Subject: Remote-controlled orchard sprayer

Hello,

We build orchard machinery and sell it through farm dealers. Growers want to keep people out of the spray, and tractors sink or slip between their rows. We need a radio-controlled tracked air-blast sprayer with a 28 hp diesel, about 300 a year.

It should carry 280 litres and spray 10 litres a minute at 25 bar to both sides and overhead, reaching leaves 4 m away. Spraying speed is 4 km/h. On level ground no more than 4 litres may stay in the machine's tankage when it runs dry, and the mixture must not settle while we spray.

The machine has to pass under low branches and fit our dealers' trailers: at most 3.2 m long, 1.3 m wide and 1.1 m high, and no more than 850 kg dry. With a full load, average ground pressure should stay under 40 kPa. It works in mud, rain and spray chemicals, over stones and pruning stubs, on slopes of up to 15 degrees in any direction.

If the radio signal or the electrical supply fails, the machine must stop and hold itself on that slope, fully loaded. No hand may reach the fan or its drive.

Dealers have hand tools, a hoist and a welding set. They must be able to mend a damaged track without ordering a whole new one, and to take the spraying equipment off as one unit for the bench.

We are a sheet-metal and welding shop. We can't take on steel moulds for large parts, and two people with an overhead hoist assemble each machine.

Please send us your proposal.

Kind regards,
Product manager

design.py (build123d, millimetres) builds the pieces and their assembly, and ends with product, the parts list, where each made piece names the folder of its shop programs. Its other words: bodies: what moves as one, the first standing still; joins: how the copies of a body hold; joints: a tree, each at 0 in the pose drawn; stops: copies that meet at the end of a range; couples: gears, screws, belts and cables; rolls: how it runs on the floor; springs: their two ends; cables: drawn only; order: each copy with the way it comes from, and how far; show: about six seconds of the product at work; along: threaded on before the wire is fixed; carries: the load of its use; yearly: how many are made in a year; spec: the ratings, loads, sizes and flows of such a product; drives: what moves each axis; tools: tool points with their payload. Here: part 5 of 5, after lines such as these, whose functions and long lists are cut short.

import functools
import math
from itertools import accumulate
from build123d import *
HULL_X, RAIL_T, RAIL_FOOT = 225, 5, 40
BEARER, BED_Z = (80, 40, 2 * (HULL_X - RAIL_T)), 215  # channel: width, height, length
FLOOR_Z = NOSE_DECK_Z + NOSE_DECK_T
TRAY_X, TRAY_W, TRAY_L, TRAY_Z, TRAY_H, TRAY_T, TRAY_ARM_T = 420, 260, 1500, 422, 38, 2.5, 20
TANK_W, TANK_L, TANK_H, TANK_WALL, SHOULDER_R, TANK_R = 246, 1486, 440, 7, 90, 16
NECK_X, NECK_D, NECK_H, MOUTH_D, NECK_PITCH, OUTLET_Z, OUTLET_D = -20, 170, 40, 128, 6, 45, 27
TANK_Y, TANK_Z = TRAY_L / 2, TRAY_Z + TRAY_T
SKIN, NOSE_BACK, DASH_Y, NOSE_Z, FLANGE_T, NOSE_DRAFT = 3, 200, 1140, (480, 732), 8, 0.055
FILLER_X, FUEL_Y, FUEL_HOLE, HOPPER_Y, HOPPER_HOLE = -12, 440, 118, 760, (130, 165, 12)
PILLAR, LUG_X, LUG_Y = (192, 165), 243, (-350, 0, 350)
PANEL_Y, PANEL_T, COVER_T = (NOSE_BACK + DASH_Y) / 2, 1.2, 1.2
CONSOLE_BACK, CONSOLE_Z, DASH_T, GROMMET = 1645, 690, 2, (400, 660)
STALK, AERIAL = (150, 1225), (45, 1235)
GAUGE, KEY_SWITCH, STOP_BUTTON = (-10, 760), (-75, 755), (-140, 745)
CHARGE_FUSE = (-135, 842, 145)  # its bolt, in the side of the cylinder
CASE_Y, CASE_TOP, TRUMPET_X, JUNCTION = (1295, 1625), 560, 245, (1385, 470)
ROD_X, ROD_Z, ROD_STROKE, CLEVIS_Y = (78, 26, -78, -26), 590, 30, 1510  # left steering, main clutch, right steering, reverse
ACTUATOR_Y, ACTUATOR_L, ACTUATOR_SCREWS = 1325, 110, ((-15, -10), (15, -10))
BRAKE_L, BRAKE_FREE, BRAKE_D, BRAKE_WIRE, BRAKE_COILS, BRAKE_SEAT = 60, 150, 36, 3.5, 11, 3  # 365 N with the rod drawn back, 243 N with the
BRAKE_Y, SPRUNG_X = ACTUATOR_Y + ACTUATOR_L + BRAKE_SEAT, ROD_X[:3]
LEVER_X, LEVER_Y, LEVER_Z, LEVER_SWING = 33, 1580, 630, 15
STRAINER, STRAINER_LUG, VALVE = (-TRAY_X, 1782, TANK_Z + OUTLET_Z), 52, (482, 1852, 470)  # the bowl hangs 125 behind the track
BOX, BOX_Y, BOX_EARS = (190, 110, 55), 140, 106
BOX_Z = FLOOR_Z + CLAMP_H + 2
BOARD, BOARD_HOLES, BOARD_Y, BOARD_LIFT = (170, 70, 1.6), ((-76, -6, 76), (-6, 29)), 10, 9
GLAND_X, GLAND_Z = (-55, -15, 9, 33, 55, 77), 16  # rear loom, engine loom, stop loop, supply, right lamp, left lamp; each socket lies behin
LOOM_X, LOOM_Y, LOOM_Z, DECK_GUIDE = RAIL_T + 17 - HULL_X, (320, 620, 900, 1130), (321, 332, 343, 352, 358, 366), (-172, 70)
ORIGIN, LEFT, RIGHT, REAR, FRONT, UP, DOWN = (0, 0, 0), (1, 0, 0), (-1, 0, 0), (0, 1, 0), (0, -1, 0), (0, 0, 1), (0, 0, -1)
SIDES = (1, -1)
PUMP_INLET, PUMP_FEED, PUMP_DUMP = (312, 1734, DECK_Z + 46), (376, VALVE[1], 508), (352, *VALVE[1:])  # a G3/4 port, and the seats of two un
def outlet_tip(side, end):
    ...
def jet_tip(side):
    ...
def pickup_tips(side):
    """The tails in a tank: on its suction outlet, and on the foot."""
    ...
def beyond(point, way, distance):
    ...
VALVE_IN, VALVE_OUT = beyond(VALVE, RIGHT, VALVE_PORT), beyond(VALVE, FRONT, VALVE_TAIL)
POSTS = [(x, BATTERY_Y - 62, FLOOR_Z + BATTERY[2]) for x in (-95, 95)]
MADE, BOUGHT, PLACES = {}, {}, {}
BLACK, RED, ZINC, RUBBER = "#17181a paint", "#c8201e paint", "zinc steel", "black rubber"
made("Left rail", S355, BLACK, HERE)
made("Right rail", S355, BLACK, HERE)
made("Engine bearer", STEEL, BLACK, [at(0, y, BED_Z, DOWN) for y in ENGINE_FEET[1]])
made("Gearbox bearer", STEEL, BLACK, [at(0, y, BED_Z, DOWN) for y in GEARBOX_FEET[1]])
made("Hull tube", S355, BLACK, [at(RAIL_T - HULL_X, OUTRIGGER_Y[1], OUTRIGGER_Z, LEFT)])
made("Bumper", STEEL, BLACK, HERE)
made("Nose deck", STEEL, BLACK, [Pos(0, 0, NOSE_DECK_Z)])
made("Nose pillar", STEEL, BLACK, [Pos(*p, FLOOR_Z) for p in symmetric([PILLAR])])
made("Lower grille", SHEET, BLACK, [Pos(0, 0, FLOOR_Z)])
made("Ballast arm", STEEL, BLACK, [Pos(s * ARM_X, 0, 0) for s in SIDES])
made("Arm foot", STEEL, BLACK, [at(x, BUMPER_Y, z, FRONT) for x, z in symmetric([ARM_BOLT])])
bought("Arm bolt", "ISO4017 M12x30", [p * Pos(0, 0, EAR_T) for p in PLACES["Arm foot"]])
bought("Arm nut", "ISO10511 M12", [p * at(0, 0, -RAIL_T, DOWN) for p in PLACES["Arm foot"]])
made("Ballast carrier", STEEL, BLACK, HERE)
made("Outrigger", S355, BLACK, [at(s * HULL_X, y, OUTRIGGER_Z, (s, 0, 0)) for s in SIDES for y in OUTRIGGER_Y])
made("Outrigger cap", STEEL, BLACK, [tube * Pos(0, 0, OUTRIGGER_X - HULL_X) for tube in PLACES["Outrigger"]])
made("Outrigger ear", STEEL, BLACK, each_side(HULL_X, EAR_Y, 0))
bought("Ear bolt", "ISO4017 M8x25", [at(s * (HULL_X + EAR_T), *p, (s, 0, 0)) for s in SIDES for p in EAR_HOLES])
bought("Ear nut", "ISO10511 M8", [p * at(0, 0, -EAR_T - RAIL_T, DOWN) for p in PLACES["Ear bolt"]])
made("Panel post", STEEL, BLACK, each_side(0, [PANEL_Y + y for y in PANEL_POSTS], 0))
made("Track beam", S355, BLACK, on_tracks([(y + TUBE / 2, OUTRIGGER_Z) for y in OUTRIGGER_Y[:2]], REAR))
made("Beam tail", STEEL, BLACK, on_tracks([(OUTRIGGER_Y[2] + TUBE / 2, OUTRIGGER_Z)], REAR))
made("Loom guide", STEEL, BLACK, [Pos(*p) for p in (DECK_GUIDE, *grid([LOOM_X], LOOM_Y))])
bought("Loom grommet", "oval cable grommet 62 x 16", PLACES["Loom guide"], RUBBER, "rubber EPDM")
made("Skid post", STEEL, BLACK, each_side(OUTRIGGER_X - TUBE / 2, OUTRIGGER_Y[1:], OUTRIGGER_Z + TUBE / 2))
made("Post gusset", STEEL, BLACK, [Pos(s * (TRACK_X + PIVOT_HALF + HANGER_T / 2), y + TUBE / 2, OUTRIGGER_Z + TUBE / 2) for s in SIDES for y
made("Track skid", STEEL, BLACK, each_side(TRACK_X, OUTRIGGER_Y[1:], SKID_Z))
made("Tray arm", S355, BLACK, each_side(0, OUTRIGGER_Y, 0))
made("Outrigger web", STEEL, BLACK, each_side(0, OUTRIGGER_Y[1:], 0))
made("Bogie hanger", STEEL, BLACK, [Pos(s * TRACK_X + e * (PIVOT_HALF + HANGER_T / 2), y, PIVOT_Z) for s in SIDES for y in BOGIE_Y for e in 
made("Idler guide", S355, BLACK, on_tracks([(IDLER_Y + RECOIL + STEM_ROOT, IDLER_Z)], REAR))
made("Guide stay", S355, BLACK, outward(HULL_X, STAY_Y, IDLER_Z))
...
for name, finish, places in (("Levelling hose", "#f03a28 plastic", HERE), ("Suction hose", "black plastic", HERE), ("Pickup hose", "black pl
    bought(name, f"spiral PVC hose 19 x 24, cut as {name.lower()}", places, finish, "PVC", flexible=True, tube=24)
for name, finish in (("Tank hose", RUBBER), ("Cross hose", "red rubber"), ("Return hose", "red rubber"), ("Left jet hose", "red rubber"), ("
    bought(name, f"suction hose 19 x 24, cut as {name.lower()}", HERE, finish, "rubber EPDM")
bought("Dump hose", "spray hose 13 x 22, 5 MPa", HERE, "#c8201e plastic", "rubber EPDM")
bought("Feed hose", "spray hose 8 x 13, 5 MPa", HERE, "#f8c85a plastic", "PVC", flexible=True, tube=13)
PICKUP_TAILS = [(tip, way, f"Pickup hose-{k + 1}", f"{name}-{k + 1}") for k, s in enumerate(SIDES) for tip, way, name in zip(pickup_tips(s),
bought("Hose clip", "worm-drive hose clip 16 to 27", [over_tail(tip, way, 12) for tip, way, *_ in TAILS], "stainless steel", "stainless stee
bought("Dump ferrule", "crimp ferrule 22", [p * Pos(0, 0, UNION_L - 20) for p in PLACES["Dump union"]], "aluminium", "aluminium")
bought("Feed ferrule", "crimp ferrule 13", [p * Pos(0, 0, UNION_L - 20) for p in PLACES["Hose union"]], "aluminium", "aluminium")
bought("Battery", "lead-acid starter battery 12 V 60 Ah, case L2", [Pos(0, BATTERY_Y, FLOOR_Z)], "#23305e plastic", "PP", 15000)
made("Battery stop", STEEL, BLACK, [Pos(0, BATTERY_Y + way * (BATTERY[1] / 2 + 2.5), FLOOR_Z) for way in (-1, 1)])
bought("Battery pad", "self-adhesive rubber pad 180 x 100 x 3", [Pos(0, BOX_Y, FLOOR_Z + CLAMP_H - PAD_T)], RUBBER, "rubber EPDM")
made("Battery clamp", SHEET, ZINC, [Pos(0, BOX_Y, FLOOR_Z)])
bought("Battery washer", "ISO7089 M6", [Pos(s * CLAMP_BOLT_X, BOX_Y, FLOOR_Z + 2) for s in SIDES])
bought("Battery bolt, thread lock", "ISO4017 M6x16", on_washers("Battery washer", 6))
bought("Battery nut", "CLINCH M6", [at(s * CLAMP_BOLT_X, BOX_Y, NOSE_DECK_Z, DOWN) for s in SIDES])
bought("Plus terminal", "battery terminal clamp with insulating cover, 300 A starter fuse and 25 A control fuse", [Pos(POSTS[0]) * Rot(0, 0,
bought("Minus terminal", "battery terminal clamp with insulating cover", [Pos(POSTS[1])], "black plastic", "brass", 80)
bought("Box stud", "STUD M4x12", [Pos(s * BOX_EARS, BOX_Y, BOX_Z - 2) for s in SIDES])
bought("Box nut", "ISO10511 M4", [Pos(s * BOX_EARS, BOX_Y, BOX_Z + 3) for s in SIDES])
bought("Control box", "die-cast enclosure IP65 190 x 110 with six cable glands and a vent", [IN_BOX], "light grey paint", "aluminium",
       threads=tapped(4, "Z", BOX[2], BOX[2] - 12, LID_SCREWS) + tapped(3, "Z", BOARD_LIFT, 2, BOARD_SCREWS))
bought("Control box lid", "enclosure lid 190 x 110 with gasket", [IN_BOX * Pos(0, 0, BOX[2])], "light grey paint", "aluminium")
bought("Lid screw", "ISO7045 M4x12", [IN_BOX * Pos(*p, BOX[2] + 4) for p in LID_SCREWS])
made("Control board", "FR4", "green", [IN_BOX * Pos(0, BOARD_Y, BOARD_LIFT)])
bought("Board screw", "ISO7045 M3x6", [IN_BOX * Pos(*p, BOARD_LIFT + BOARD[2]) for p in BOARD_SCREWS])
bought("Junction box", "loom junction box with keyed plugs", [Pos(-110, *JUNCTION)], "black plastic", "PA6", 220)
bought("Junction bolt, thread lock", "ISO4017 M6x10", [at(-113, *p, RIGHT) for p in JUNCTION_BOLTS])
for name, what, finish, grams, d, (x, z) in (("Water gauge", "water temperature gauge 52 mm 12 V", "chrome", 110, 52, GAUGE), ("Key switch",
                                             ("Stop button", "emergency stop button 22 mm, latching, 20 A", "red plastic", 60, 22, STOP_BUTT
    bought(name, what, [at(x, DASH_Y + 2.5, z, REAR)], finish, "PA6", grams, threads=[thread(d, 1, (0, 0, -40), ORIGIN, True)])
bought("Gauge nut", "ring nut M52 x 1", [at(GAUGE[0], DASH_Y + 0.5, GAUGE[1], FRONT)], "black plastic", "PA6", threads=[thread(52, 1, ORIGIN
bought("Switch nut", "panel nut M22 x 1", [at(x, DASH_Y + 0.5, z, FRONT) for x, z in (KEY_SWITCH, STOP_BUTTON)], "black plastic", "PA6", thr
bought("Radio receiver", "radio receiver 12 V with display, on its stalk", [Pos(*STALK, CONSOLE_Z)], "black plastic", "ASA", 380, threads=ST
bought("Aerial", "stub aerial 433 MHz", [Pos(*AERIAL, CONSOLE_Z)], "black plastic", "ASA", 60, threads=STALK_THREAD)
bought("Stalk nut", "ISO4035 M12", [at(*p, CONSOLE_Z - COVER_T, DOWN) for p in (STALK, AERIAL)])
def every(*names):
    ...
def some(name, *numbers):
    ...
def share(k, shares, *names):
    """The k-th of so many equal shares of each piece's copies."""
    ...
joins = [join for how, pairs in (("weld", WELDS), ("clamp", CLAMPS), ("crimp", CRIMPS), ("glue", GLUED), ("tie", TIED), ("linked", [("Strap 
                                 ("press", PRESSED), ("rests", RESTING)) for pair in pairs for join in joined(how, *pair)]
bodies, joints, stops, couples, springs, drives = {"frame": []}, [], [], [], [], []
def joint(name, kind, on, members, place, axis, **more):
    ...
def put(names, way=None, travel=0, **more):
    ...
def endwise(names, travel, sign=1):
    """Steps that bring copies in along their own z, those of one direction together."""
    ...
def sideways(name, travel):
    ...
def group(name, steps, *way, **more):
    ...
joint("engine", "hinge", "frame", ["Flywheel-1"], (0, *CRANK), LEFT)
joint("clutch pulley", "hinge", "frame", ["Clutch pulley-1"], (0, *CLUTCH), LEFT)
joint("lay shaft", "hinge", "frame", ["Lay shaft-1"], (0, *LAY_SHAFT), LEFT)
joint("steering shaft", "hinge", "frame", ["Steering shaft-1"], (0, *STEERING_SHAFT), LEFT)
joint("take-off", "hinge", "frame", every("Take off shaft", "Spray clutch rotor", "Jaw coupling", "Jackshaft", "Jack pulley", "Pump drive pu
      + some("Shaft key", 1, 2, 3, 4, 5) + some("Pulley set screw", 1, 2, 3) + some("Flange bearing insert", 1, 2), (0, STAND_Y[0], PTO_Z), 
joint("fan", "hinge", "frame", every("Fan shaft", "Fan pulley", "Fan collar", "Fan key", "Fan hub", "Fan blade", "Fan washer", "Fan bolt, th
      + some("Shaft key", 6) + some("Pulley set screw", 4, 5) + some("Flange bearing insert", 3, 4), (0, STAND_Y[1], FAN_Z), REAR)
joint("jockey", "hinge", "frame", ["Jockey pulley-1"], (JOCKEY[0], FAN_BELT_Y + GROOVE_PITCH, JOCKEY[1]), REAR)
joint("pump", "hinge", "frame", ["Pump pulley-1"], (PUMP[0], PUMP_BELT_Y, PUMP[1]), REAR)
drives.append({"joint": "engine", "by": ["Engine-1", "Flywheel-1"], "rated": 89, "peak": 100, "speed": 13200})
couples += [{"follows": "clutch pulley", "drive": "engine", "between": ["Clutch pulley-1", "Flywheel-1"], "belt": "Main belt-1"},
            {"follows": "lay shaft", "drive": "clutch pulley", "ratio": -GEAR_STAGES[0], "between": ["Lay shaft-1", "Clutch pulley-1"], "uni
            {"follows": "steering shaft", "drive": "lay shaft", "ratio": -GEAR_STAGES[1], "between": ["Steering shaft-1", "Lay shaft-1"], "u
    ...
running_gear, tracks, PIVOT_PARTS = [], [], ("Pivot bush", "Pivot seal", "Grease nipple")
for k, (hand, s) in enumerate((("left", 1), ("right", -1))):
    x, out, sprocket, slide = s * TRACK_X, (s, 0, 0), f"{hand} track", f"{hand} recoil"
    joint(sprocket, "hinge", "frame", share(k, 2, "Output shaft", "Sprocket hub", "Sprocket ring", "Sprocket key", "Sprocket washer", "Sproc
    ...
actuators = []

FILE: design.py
for k, (name, x) in enumerate(zip(("left steering", "main clutch", "right steering", "reverse"), ROD_X)):
    unit = share(k, len(ROD_X), "Actuator", "Actuator rod")
    joint(name, "slide", "frame", share(k, len(ROD_X), "Actuator rod", "Control rod", "Clevis bolt, thread lock"), (x, CLEVIS_Y, ROD_Z), REAR, range=[0, ROD_STROKE])
    stops += [{"joint": name, "at": end, "between": [f"Control rod-{k + 1}", "Transaxle-1"]} for end in (0, ROD_STROKE)]
    drives.append({"joint": name, "by": unit, "rated": 400, "peak": 600, "speed": 30})
    if x in SPRUNG_X:
        front, rear, spring = share(k, len(SPRUNG_X), "Brake spring seat", "Brake spring")
        bodies[name].append(rear)
        springs.append({"copy": spring, "from": ["frame", (x, BRAKE_Y, ROD_Z)], "to": [name, (x, BRAKE_Y + BRAKE_L, ROD_Z)]})
        actuators += group(name, [put(unit), *[put([copy], REAR, 90) for copy in (front, spring, rear)]], FRONT, 220)
    else:
        actuators.append(put(unit, FRONT, 220))
for k, name in enumerate(("gear lever", "take-off lever")):  # detents in the transaxle keep them
    pair = [f"Gear lever-{k + 1}", "Transaxle-1"]
    joint(name, "hinge", "frame", pair[:1], (SIDES[k] * LEVER_X, LEVER_Y, LEVER_Z), LEFT, range=[-LEVER_SWING, LEVER_SWING], holds_by=pair)
    stops += [{"joint": name, "at": s * LEVER_SWING, "between": pair} for s in SIDES]
for k, name in enumerate(("left lid", "right lid")):
    joint(name, "screw", "frame", share(k, 2, "Tank lid", "Lid seal", "Vent float"), tuple(NECKS[k].position), UP, pitch=NECK_PITCH, range=[0, 1620], comes_out=True)

hull = [put("Right rail"), put(every("Engine bearer", "Gearbox bearer", "Hull tube"), LEFT, 60), put("Left rail", LEFT, 60), put("Bumper", FRONT, 60),
        put("Nose deck", UP, 100), put(every("Nose pillar", "Battery stop"), UP, 60), put("Lower grille", UP, 200),
        put("Ballast arm", FRONT, 60), *endwise(every("Arm foot", "Arm bolt", "Arm nut"), 35), put("Ballast carrier", FRONT, 60),
        *endwise("Outrigger", 60), *sideways("Outrigger ear", 30), *endwise("Ear bolt", 30),  # the bolts locate arms and outriggers for welding
        *[put(share(k, 2, "Ear nut"), path=[(-50 * s, 0, 0), (0, 0, -100)]) for k, s in enumerate(SIDES)],
        *sideways("Tray arm", 400), put(every("Track beam", "Beam tail", "Loom guide", "Panel post"), UP, 300),
        put("Bogie hanger", DOWN, 120), *endwise("Pin keeper", 20), put("Guide foot", FRONT, 500), put("Guide stay", DOWN, 150), put("Idler guide", UP, 250), put("Spring abutment", UP, 300),
        *sideways("Outrigger web", 200), *sideways("Skid post", 200), *sideways("Post gusset", 30), *sideways("Track skid", 300), *endwise("Outrigger cap", 20),
        put("Tank tray", UP, 60), put("Lashing eye", UP, 60), *endwise(every("Cover nut", "Battery nut"), 10), put("Loom grommet", FRONT, 10)]
sprayer_frame = [put("Cross tube"), put("Side tube", REAR, 60), put("Sill tube", UP, 60), put("Upright", REAR, 60), put("Top tube", UP, 60), put("Drawbar", DOWN, 60),
                 *endwise("Crush sleeve", 50, -1), *endwise("Frame cap", 20),
                 *group("deck", [put("Sprayer deck"), put("Guard stud", DOWN, 20)], FRONT, 400),
                 put("Bearing stand", UP, 60), put("Strainer bracket", UP, 40), put("Valve bracket", LEFT, 40)]
fan_head = [put("Deflector"), put("Deflector rim", FRONT, 40), put("Air cone", REAR, 40), put("Shaft tube", FRONT, 100), put("Drum stay", REAR, 120), put("Fan drum", REAR, 80), put("Outlet guard", REAR, 200),
            *group("spray ring", [put("Nozzle ring"), *endwise(every("Ring cap", "Nozzle nipple"), 20)], REAR, 200), put("Drum rim", REAR, 30)]
tanks = []
for k, (hand, s) in enumerate(zip(("Left", "Right"), SIDES)):  # each bulkhead goes in through the neck, the suction outlet with its hose clip; the foot and hose follow
    fittings, (outlet_clip, foot_clip) = [], some("Hose clip", 2 * k + 1, 2 * k + 2)
    for n, (name, _, tips, way) in enumerate(BULKHEADS, len(BULKHEADS) * k + 1):
        inside = [put(share(k, 2, name)), put([f"Outlet seal-{n}"], way, 70), *([put([outlet_clip], FRONT, 25)] if name == "Suction outlet" else [])]
        path = [(0, -way[1] * (TANK_L / 2 + 5), 0), (NECKS[k].position.X - tips[k][0], 0, 0), (0, 0, 500)]
        fittings += [*group(f"bulkhead {n}", inside, path=path), put([f"Outlet nut-{n}"], way, 60)]
    fittings += [*group(f"{hand.lower()} foot", [put(share(k, 2, "Pickup foot")), put([foot_clip], REAR, 25)], UP, 500), put(share(k, 2, "Pickup hose"), in_place="threaded")]
    tanks += group(f"{hand.lower()} tank", [put(f"{hand} tank"), *fittings], UP, 500)

# Clips go onto their hoses first, and are closed last; the pressure hoses come with their unions crimped on; the straps come sewn to their hooks and ratchets
# The weldments are painted before anything is bolted to them, which the order doesn't show
order = [*hull, *running_gear,
         *group("transaxle", [put(every("Transaxle", "Clutch pulley", "Lay shaft", "Steering shaft", "Output shaft", "Take off shaft", "Gear lever", "Control rod")), put("Sprocket key", REAR, 20),
                              *actuators, *endwise(every("Actuator bolt, thread lock", "Clevis bolt, thread lock"), 30), put(["Shaft key-1"], UP, 20),
                              put(every("Spray clutch coil", "Spray clutch rotor"), REAR, 80), *endwise("Coil bolt, thread lock", 30), put(["Shaft key-2"], UP, 20), put("Jaw coupling", REAR, 60),
                              put("Junction box", RIGHT, 30), *endwise("Junction bolt, thread lock", 20)], UP, 400),
         put(every("Transaxle bolt")[::2], path=[(0, 0, 55), (0, -130, 0), (0, 0, 500)]), put(every("Transaxle bolt")[1::2], UP, 550), put("Transaxle nut", DOWN, 60),
         *group("engine", [put(every("Engine", "Flywheel", "Hopper funnel", "Water float")), put("Charge fuse", RIGHT, 30), *endwise("Fuse bolt, thread lock", 20)], UP, 400),
         put("Silencer jacket", UP, 240), put("Engine bolt", DOWN, 110),
         *[put(every(name)[n::2], path=[(0, 0, 28), (0, way * 160, 0), (0, 0, -150)]) for name in ("Engine washer", "Engine nut") for n, way in enumerate(SIDES)],
         put("Main belt", in_place="wound"),

         *group("sprayer", [
             *sprayer_frame,
             *endwise("Flange bolt", 45), put(every("Pump drive pulley", "Jack pulley"), UP, 330), put("Fan pulley", UP, 130),  # the pulleys are held between the stands while the shafts go through
             *group("jackshaft", [put("Jackshaft"), put(some("Shaft key", 4, 5), UP, 20)], FRONT, 220),
             *group("fan shaft", [put("Fan shaft"), put(["Shaft key-6"], UP, 20)], REAR, 220),
             *[put(share(n, 4, "Flange bearing", "Flange bearing insert"), STAND_FACES[n % 2][1], 280) for n in range(4)],
             *endwise(every("Flange nut", "Bearing cap"), 30), *endwise("Pulley set screw", 90),
             put(every("Jockey pulley", "Jockey sleeve"), RIGHT, 100), *endwise("Jockey washer", 20), *endwise("Jockey bolt", 170), *endwise("Jockey nut", 30), put("Fan belt", in_place="wound"),
             *group("fan head", fan_head, REAR, 260), *endwise(every("Deflector washer", "Deflector bolt", "Deflector nut"), 60),
             put(["Shaft key-3"], UP, 20), put("Fan collar", REAR, 180), put("Fan key", UP, 20),
             put(every("Fan hub", "Fan blade"), REAR, 160), *endwise(every("Fan washer", "Fan bolt, thread lock", "Fan guard", "Fan guard bolt, thread lock"), 40),
             put(every("Nozzle", "Nozzle nut", "Nozzle seal"), FRONT, 15), put(every("Pump", "Pump pulley"), UP, 200), *endwise(every("Pump washer", "Pump bolt", "Pump nut"), 30), put("Pump belt", in_place="wound"),
             *group("dump hose", [put("Dump hose"), *endwise("Dump ferrule", 25, -1), *[put(share(k, 2, "Dump union", "Dump nut", "Dump seal"), way, 25) for k, way in enumerate((RIGHT, LEFT))]], LEFT, 200),
             *[put(share(k, 2, "Hose union", "Union nut", "Union seal"), tuple(Plane(seat).z_dir), 15) for k, seat in enumerate(PLACES["Hose union"])],
             put(every("Dump valve", "Valve coil"), LEFT, 150), *endwise(every("Valve washer", "Valve bolt, thread lock"), 30),
             put("Hose elbow", FRONT, 30)], REAR, 250),
         put("Hitch shim", REAR, 240), *endwise("Hitch bolt", 70), *endwise("Hitch nut", 25), *tracks, put(every("Strainer", "Strainer bowl"), RIGHT, 200), *endwise(every("Hose tee", "Strainer bolt, thread lock"), 30),
         *group("shaft guard", [put("Shaft guard"), *sideways("Guard cross", 20)], UP, 350),
         *group("belt guard", [put("Belt guard"), put("Front cheek", FRONT, 20), put("Rear cheek", REAR, 20), put("Bearing hood", FRONT, 20)], UP, 400), *endwise(every("Guard washer", "Guard nut"), 20),
         put("Battery", UP, 300),
         *group("control box", [put("Battery clamp"), put(every("Box stud", "Battery pad"), DOWN, 200), *endwise(every("Control box", "Box nut", "Control board", "Board screw", "Control box lid", "Lid screw"), 70)], UP, 300),
         *endwise(every("Battery washer", "Battery bolt, thread lock", "Plus terminal", "Minus terminal"), 250),
         *[step for k, hand in enumerate(("left", "right")) for step in group(f"{hand} panel", [put(share(k, 2, "Side panel")), put(share(k, 2, "Bonnet nut"), DOWN, 10)], UP, 500)], *endwise("Grommet", 15),
         *group("console", [put("Console"), put("Dash", UP, 30), *endwise(every("Water gauge", "Key switch", "Stop button", "Gauge nut", "Switch nut", "Radio receiver", "Aerial", "Stalk nut"), 50)], UP, 500),
         *endwise(every("Cover washer", "Cover bolt, thread lock"), 340),
         *group("nose", [put("Nose sill"), put("Upper grille", UP, 20), put(some("Cover sleeve", 1, 2), DOWN, 20), put("Grille bolt", UP, 25),
                         put("Nose", FRONT, 300), put("Hose tie", DOWN, 40), put("Grille nut", DOWN, 25),
                         put(every("Left headlamp", "Left lens"), FRONT, 120), put(every("Right headlamp", "Right lens"), FRONT, 120)], UP, 450),
         put(some("Cover sleeve", 3, 4), UP, 20), put("Nose bolt, thread lock", UP, 30),
         *group("bonnet", [put("Bonnet flange"), put("Bonnet", UP, 30), put(every("Cover sleeve")[4:], UP, 20)], UP, 250), put("Bonnet bolt, thread lock", UP, 25),
         *[put([copy], LEFT, 260) for copy in every("Ballast weight")], *endwise("Ballast washer", 20), *endwise("Ballast bolt", 210), *endwise(every("Ballast nut", "Ballast stop ring", "Ballast stop bolt, thread lock"), 40),
         *[put([hook], path=[(0, 0, -3), (-22 * way, 0, -22), (-10 * way, 0, 0), (0, 0, 100)]) for hook, way in zip(every("Strap hook"), [Plane(eye).x_dir.X for eye in EYES])],
         *tanks, put("Filling basket", UP, 170), *[put(share(k, 2, "Lid seal", "Tank lid", "Vent float"), UP, 36, lead=NECK_PITCH, at=tuple(neck.position)) for k, neck in enumerate(NECKS)],
         *sideways("Strap ratchet", 40), put("Strap tail", in_place="tied"), put("Strap webbing", in_place="wound"),
         put("Return tee", UP, 100), *endwise(every("Hose clip", "Feed ferrule")[len(PICKUP_TAILS):], 25),
         put(every("Levelling hose", "Tank hose", "Cross hose", "Suction hose", "Return hose", "Left jet hose", "Right jet hose", "Feed hose"), in_place="threaded")]




def cable(d, *spots, finish=RUBBER):
    """Each spot is a point and the way in which the cable passes it."""
    return {"d": d, "finish": finish, "through": [["frame", spot[:3], tuple(Vector(spot[3]).normalized())] for spot in spots]}


def from_socket(k, aside=0):
    x, z = GLAND_X[k] + aside, BOX_Z + GLAND_Z
    return (x, BOX_Y + BOARD_Y - BOARD[1] / 2, z, FRONT), (x, BOX_Y - BOX[1] / 2 - 15, z, FRONT)


def along_rail(level, guides):
    """Past the battery and through the loom guides."""
    return *[(DECK_GUIDE[0], y, LOOM_Z[level], REAR) for y in (DECK_GUIDE[1] - 6, PILLAR[1] + 15)], *[(LOOM_X, y, LOOM_Z[level], REAR) for y in (275, *LOOM_Y[:guides])]


def round_battery(x, y):
    """Over the battery's front edge, and down in front of it."""
    return (x, y + 40, BOX_Z + GLAND_Z, FRONT), (x, y, 470, DOWN)


PLUS, MINUS = [(x, y, z + 2) for x, y, z in POSTS]
STARTER, EARTH, PLUGS, BEHIND_DASH = (-110, 700, BED_Z + 60), (-125, 420, BED_Z + 60), (-128, JUNCTION[0], JUNCTION[1] + 35), DASH_Y - 37.5
FUSE_HOLDER = (CHARGE_FUSE[0] - 9, CHARGE_FUSE[1] - 42, CHARGE_FUSE[2] + BED_Z)
LIVE = "red rubber"

# Rails: BAT, 12 V from the 60 Ah battery; the starter takes 250 A from it through a 300 A fuse and 25 mm2.
#   The engine's 25 A alternator charges it through 6 mm2 and a 40 A fuse beside the starter's stud.
#   +12V: BAT through the 25 A fuse on the plus terminal, the board's 20 A fuse, the key switch and the stop button;
#   each battery lead is two cores of 2 mm2 in a sleeve, one for each 23 A contact of J1 (Mega-Fit, four ways); each lead of the stop loop is
#   three cores of 1.3 mm2, on J2 (Mini-Fit Jr., six ways), so that neither plug enters the other's socket. +5V, 60 mA: the board's regulator.
#   Stop button, key and fuses cut +12V; the transmitter's stop button, or 0.3 s without its signal, turns Q1, Q2 and Q4 off. Either way the actuators'
#   release clutches let go, the springs open the main and steering clutches and put both brakes on, the fuel solenoid shuts the engine down,
#   the spray clutch lets go and the dump valve opens.
# Rear loom, 24 cores of 0.75 mm2, socket J3, to the junction box, and from its plugs:
#   left steering, main clutch, right steering and reverse actuators (2.5 A each): bridges U2 to U5; their release clutches (0.3 A each): Q4; their potentiometers: analogue inputs of U1;
#   spray clutch (3.8 A): Q1; dump valve (1.3 A): Q2; radio receiver (0.1 A): serial port of U1; the aerial hangs on the receiver.
#   The reverse actuator runs only while the other three stand, with the main clutch open.
# Engine loom, 10 cores, socket J4: throttle actuator (1 A): U6, its potentiometer: U1; starter relay (0.3 A): Q3; fuel solenoid (1.2 A): Q4.
# Headlamps (1.7 A each), two cores, sockets J5 and J6: Q5. Water gauge: fed from the key switch; its sender hangs in the hopper.
cables = [
    cable(10, (PLUS[0] - 24, PLUS[1], PLUS[2] - 12, RIGHT), (-175, 22, 410, DOWN), *along_rail(1, 2), (*STARTER, LEFT), finish=LIVE),
    cable(10, (MINUS[0] + 24, MINUS[1], MINUS[2] - 12, LEFT), (165, 25, 410, DOWN), *[(x, 0, FLOOR_Z + 7, RIGHT) for x in (110, -120)], *along_rail(0, 1), (*EARTH, LEFT)),
    cable(5, *from_socket(3, -2.6), (0, 40, 528, RIGHT), (-70, 24, 522, RIGHT), (PLUS[0], PLUS[1] - 24, PLUS[2] - 3, DOWN), finish=LIVE),
    cable(5, *from_socket(3, 2.6), (60, 46, 508, LEFT), (80, 46, 509, LEFT), (*MINUS, DOWN)),
    cable(5, *from_socket(4), (55, 45, 545, UP), (0, 70, 590, RIGHT), (-110, 66, 590, RIGHT), (-138, 38, 590, FRONT)),
    cable(5, *from_socket(5), (77, 45, 545, UP), (112, 64, 590, LEFT), (138, 38, 590, FRONT)),
    cable(11, *from_socket(0), *round_battery(GLAND_X[0], 3), (-100, 8, 375, (-1, 0, -0.7)), *along_rail(2, 4), (-150, 1260, 450, (0.4, 1, 0.6)), (-128, JUNCTION[0] - 45, JUNCTION[1], REAR)),
    cable(8, *from_socket(1), *round_battery(GLAND_X[1], -2), (-100, -3, 400, (-1, 0, -0.4)), *along_rail(5, 1), (-195, 400, BED_Z + 200, UP), (-185, 400, BED_Z + 245, UP)),
    cable(5, (-185, 480, BED_Z + 245, DOWN), (-200, 560, 400, REAR), (-195, 650, 398, REAR), (-150, 715, 330, DOWN), (STARTER[0], 720, STARTER[2] + 20, LEFT)),
    cable(5, (-160, 760, BED_Z + 196, DOWN), (*beyond(FUSE_HOLDER, UP, 11), DOWN), finish=LIVE),
    cable(5, (*beyond(FUSE_HOLDER, FRONT, 30), FRONT), (-150, 745, 300, DOWN), (STARTER[0], 728, STARTER[2] - 10, LEFT), finish=LIVE),
    *[cable(5, *from_socket(2, aside), *round_battery(GLAND_X[2] + aside, y), (-100, y, LOOM_Z[level] + 25, (-1, 0, -0.4)), *along_rail(level, 3),
            (LOOM_X, 1060, 480, UP), (x, 1065, z - 35, UP), (x, back, z, REAR), finish=LIVE)
      for aside, y, level, (x, z), back in ((-2.6, -11, 4, KEY_SWITCH, BEHIND_DASH), (2.6, -17, 3, STOP_BUTTON, BEHIND_DASH - 5))],
    cable(5, (KEY_SWITCH[0] - 11, BEHIND_DASH + 8, KEY_SWITCH[1], RIGHT), (STOP_BUTTON[0] + 11, BEHIND_DASH + 8, STOP_BUTTON[1], RIGHT), finish=LIVE),
    cable(4, (KEY_SWITCH[0] + 11, BEHIND_DASH + 8, KEY_SWITCH[1], LEFT), (GAUGE[0] - 26, BEHIND_DASH + 8, GAUGE[1], LEFT)),
    cable(6, (FILLER_X, 812, BED_Z + 604, UP), (-5, 845, 870, (0.5, 1, 0)), (115, 886, 862, (1, 0, -0.1)), (215, 890, 838, (1, 0, -0.6)), (275, 935, 750, (0, 0.8, -1)),
          *[(HULL_X + x, PANEL_Y + GROMMET[0], GROMMET[1], RIGHT) for x in (10, -20)], (40, 1060, 755, RIGHT), (GAUGE[0], BEHIND_DASH, GAUGE[1], REAR)),
    *[cable(6, (PLUGS[0], PLUGS[1] - 36 + 10 * k, PLUGS[2], UP), (PLUGS[0], 1320, 625 - 11 * k, FRONT), (x - 35, 1250 + 12 * k, 630, LEFT), (x, ACTUATOR_Y + 4, 630, REAR))
      for k, x in enumerate(sorted(ROD_X, reverse=True))],
    cable(5, (PLUGS[0], PLUGS[1] + 10, PLUGS[2], UP), (PLUGS[0], 1310, 650, FRONT), (-50, 1205, 645, LEFT), (110, 1215, 645, LEFT), (*STALK, CONSOLE_Z - 10, UP)),
    cable(3, (STALK[0], STALK[1] + 4, CONSOLE_Z - 10, DOWN), (100, 1235, 655, RIGHT), (*AERIAL, CONSOLE_Z - 10, UP)),
    cable(6, (PLUGS[0], JUNCTION[0] + 45, 490, REAR), (PLUGS[0], 1600, 500, REAR), (-90, 1638, 500, LEFT), (-51, 1638, 500, LEFT)),
    cable(5, (PLUGS[0], JUNCTION[0] + 45, 450, REAR), (PLUGS[0], 1610, 340, REAR), (-60, 1705, 338, LEFT), (225, 1700, 363, LEFT), (270, 1698, 340, DOWN), (275, 1725, 318, REAR),
          (275, 1810, 318, REAR), (345, VALVE[1], 320, LEFT), (470, VALVE[1], 335, LEFT), (VALVE[0] + 36, VALVE[1], VALVE[2] - 78, UP)),
]

product = {
    "name": "Tracked orchard sprayer robot",
    "yearly": 300,
    "pieces": {**{name: {"folder": name.lower().replace(" ", "_"), "material": material, "finish": finish, **more} for name, (material, finish, more) in MADE.items()},
               **{name: {"bought": what, **more} for name, (what, more) in BOUGHT.items()}},
    "bodies": bodies, "joins": joins, "joints": joints, "stops": stops, "couples": couples, "springs": springs, "drives": drives, "cables": cables, "order": order,
    # The sprockets drive the tracks, and the road wheels run on the chains
    "rolls": {"along": FRONT, "wheels": [[name, members[0]] for name, members in bodies.items() if "road wheel" in name], "driven_by": "left road wheel 3"},
    "tools": [{"on": copy, "at": (s * TRAY_X, TANK_Y, TANK_Z + TANK_WALL), "payload_kg": 140} for copy, s in zip(every("Left tank", "Right tank"), SIDES)],  # the payload is the liquid
    "carries": [{"on": every("Tank tray"), "newtons": 2800}],
    "show": [{"light": True, "move": {"main clutch": ROD_STROKE, "left steering": ROD_STROKE, "right steering": ROD_STROKE}, "seconds": 0.7},
             {"move": {"gear lever": LEVER_SWING, "take-off lever": LEVER_SWING, "reverse": ROD_STROKE}, "seconds": 0.6},
             {"move": {"reverse": 0}, "seconds": 0.6},
             {"move": {"main clutch": 0, "left steering": 0, "right steering": 0}, "seconds": 0.7},
             {"move": {"engine": -10800}, "seconds": 4, "steady": True}],
    "spec": {"grams": 650000,
             "size": [2880, 1180, 990], "volts": 12,
             "flows": [{"of": "water", "bar": 0.05, "in": outlet_tip(1, -1), "out": outlet_tip(-1, -1), "bore": 12},
                       *[{"of": "water", "bar": 0.05, "in": pickup_tips(s)[1], "out": PUMP_INLET, "bore": 12} for s in SIDES],
                       *[{"of": "water", "bar": 0.6, "in": VALVE_OUT, "out": jet_tip(s), "bore": 12} for s in SIDES],
                       {"of": "water", "bar": 25, "in": PUMP_FEED, "out": tuple((NIPPLES[0] * Pos(0, 0, 15)).position), "bore": 5}],
             "work": [{"drive": "engine", "by": "motor", "out": "left track", "travel": 24, "newtons": 350000, "rated": 89000}],
             "loads": [{"in": "Nozzle ring-1", "bar": 25}, {"joint": "left track", "newton_metres": 350}, {"joint": "right track", "newton_metres": 350}, {"joint": "fan", "newton_metres": 25}]},
}
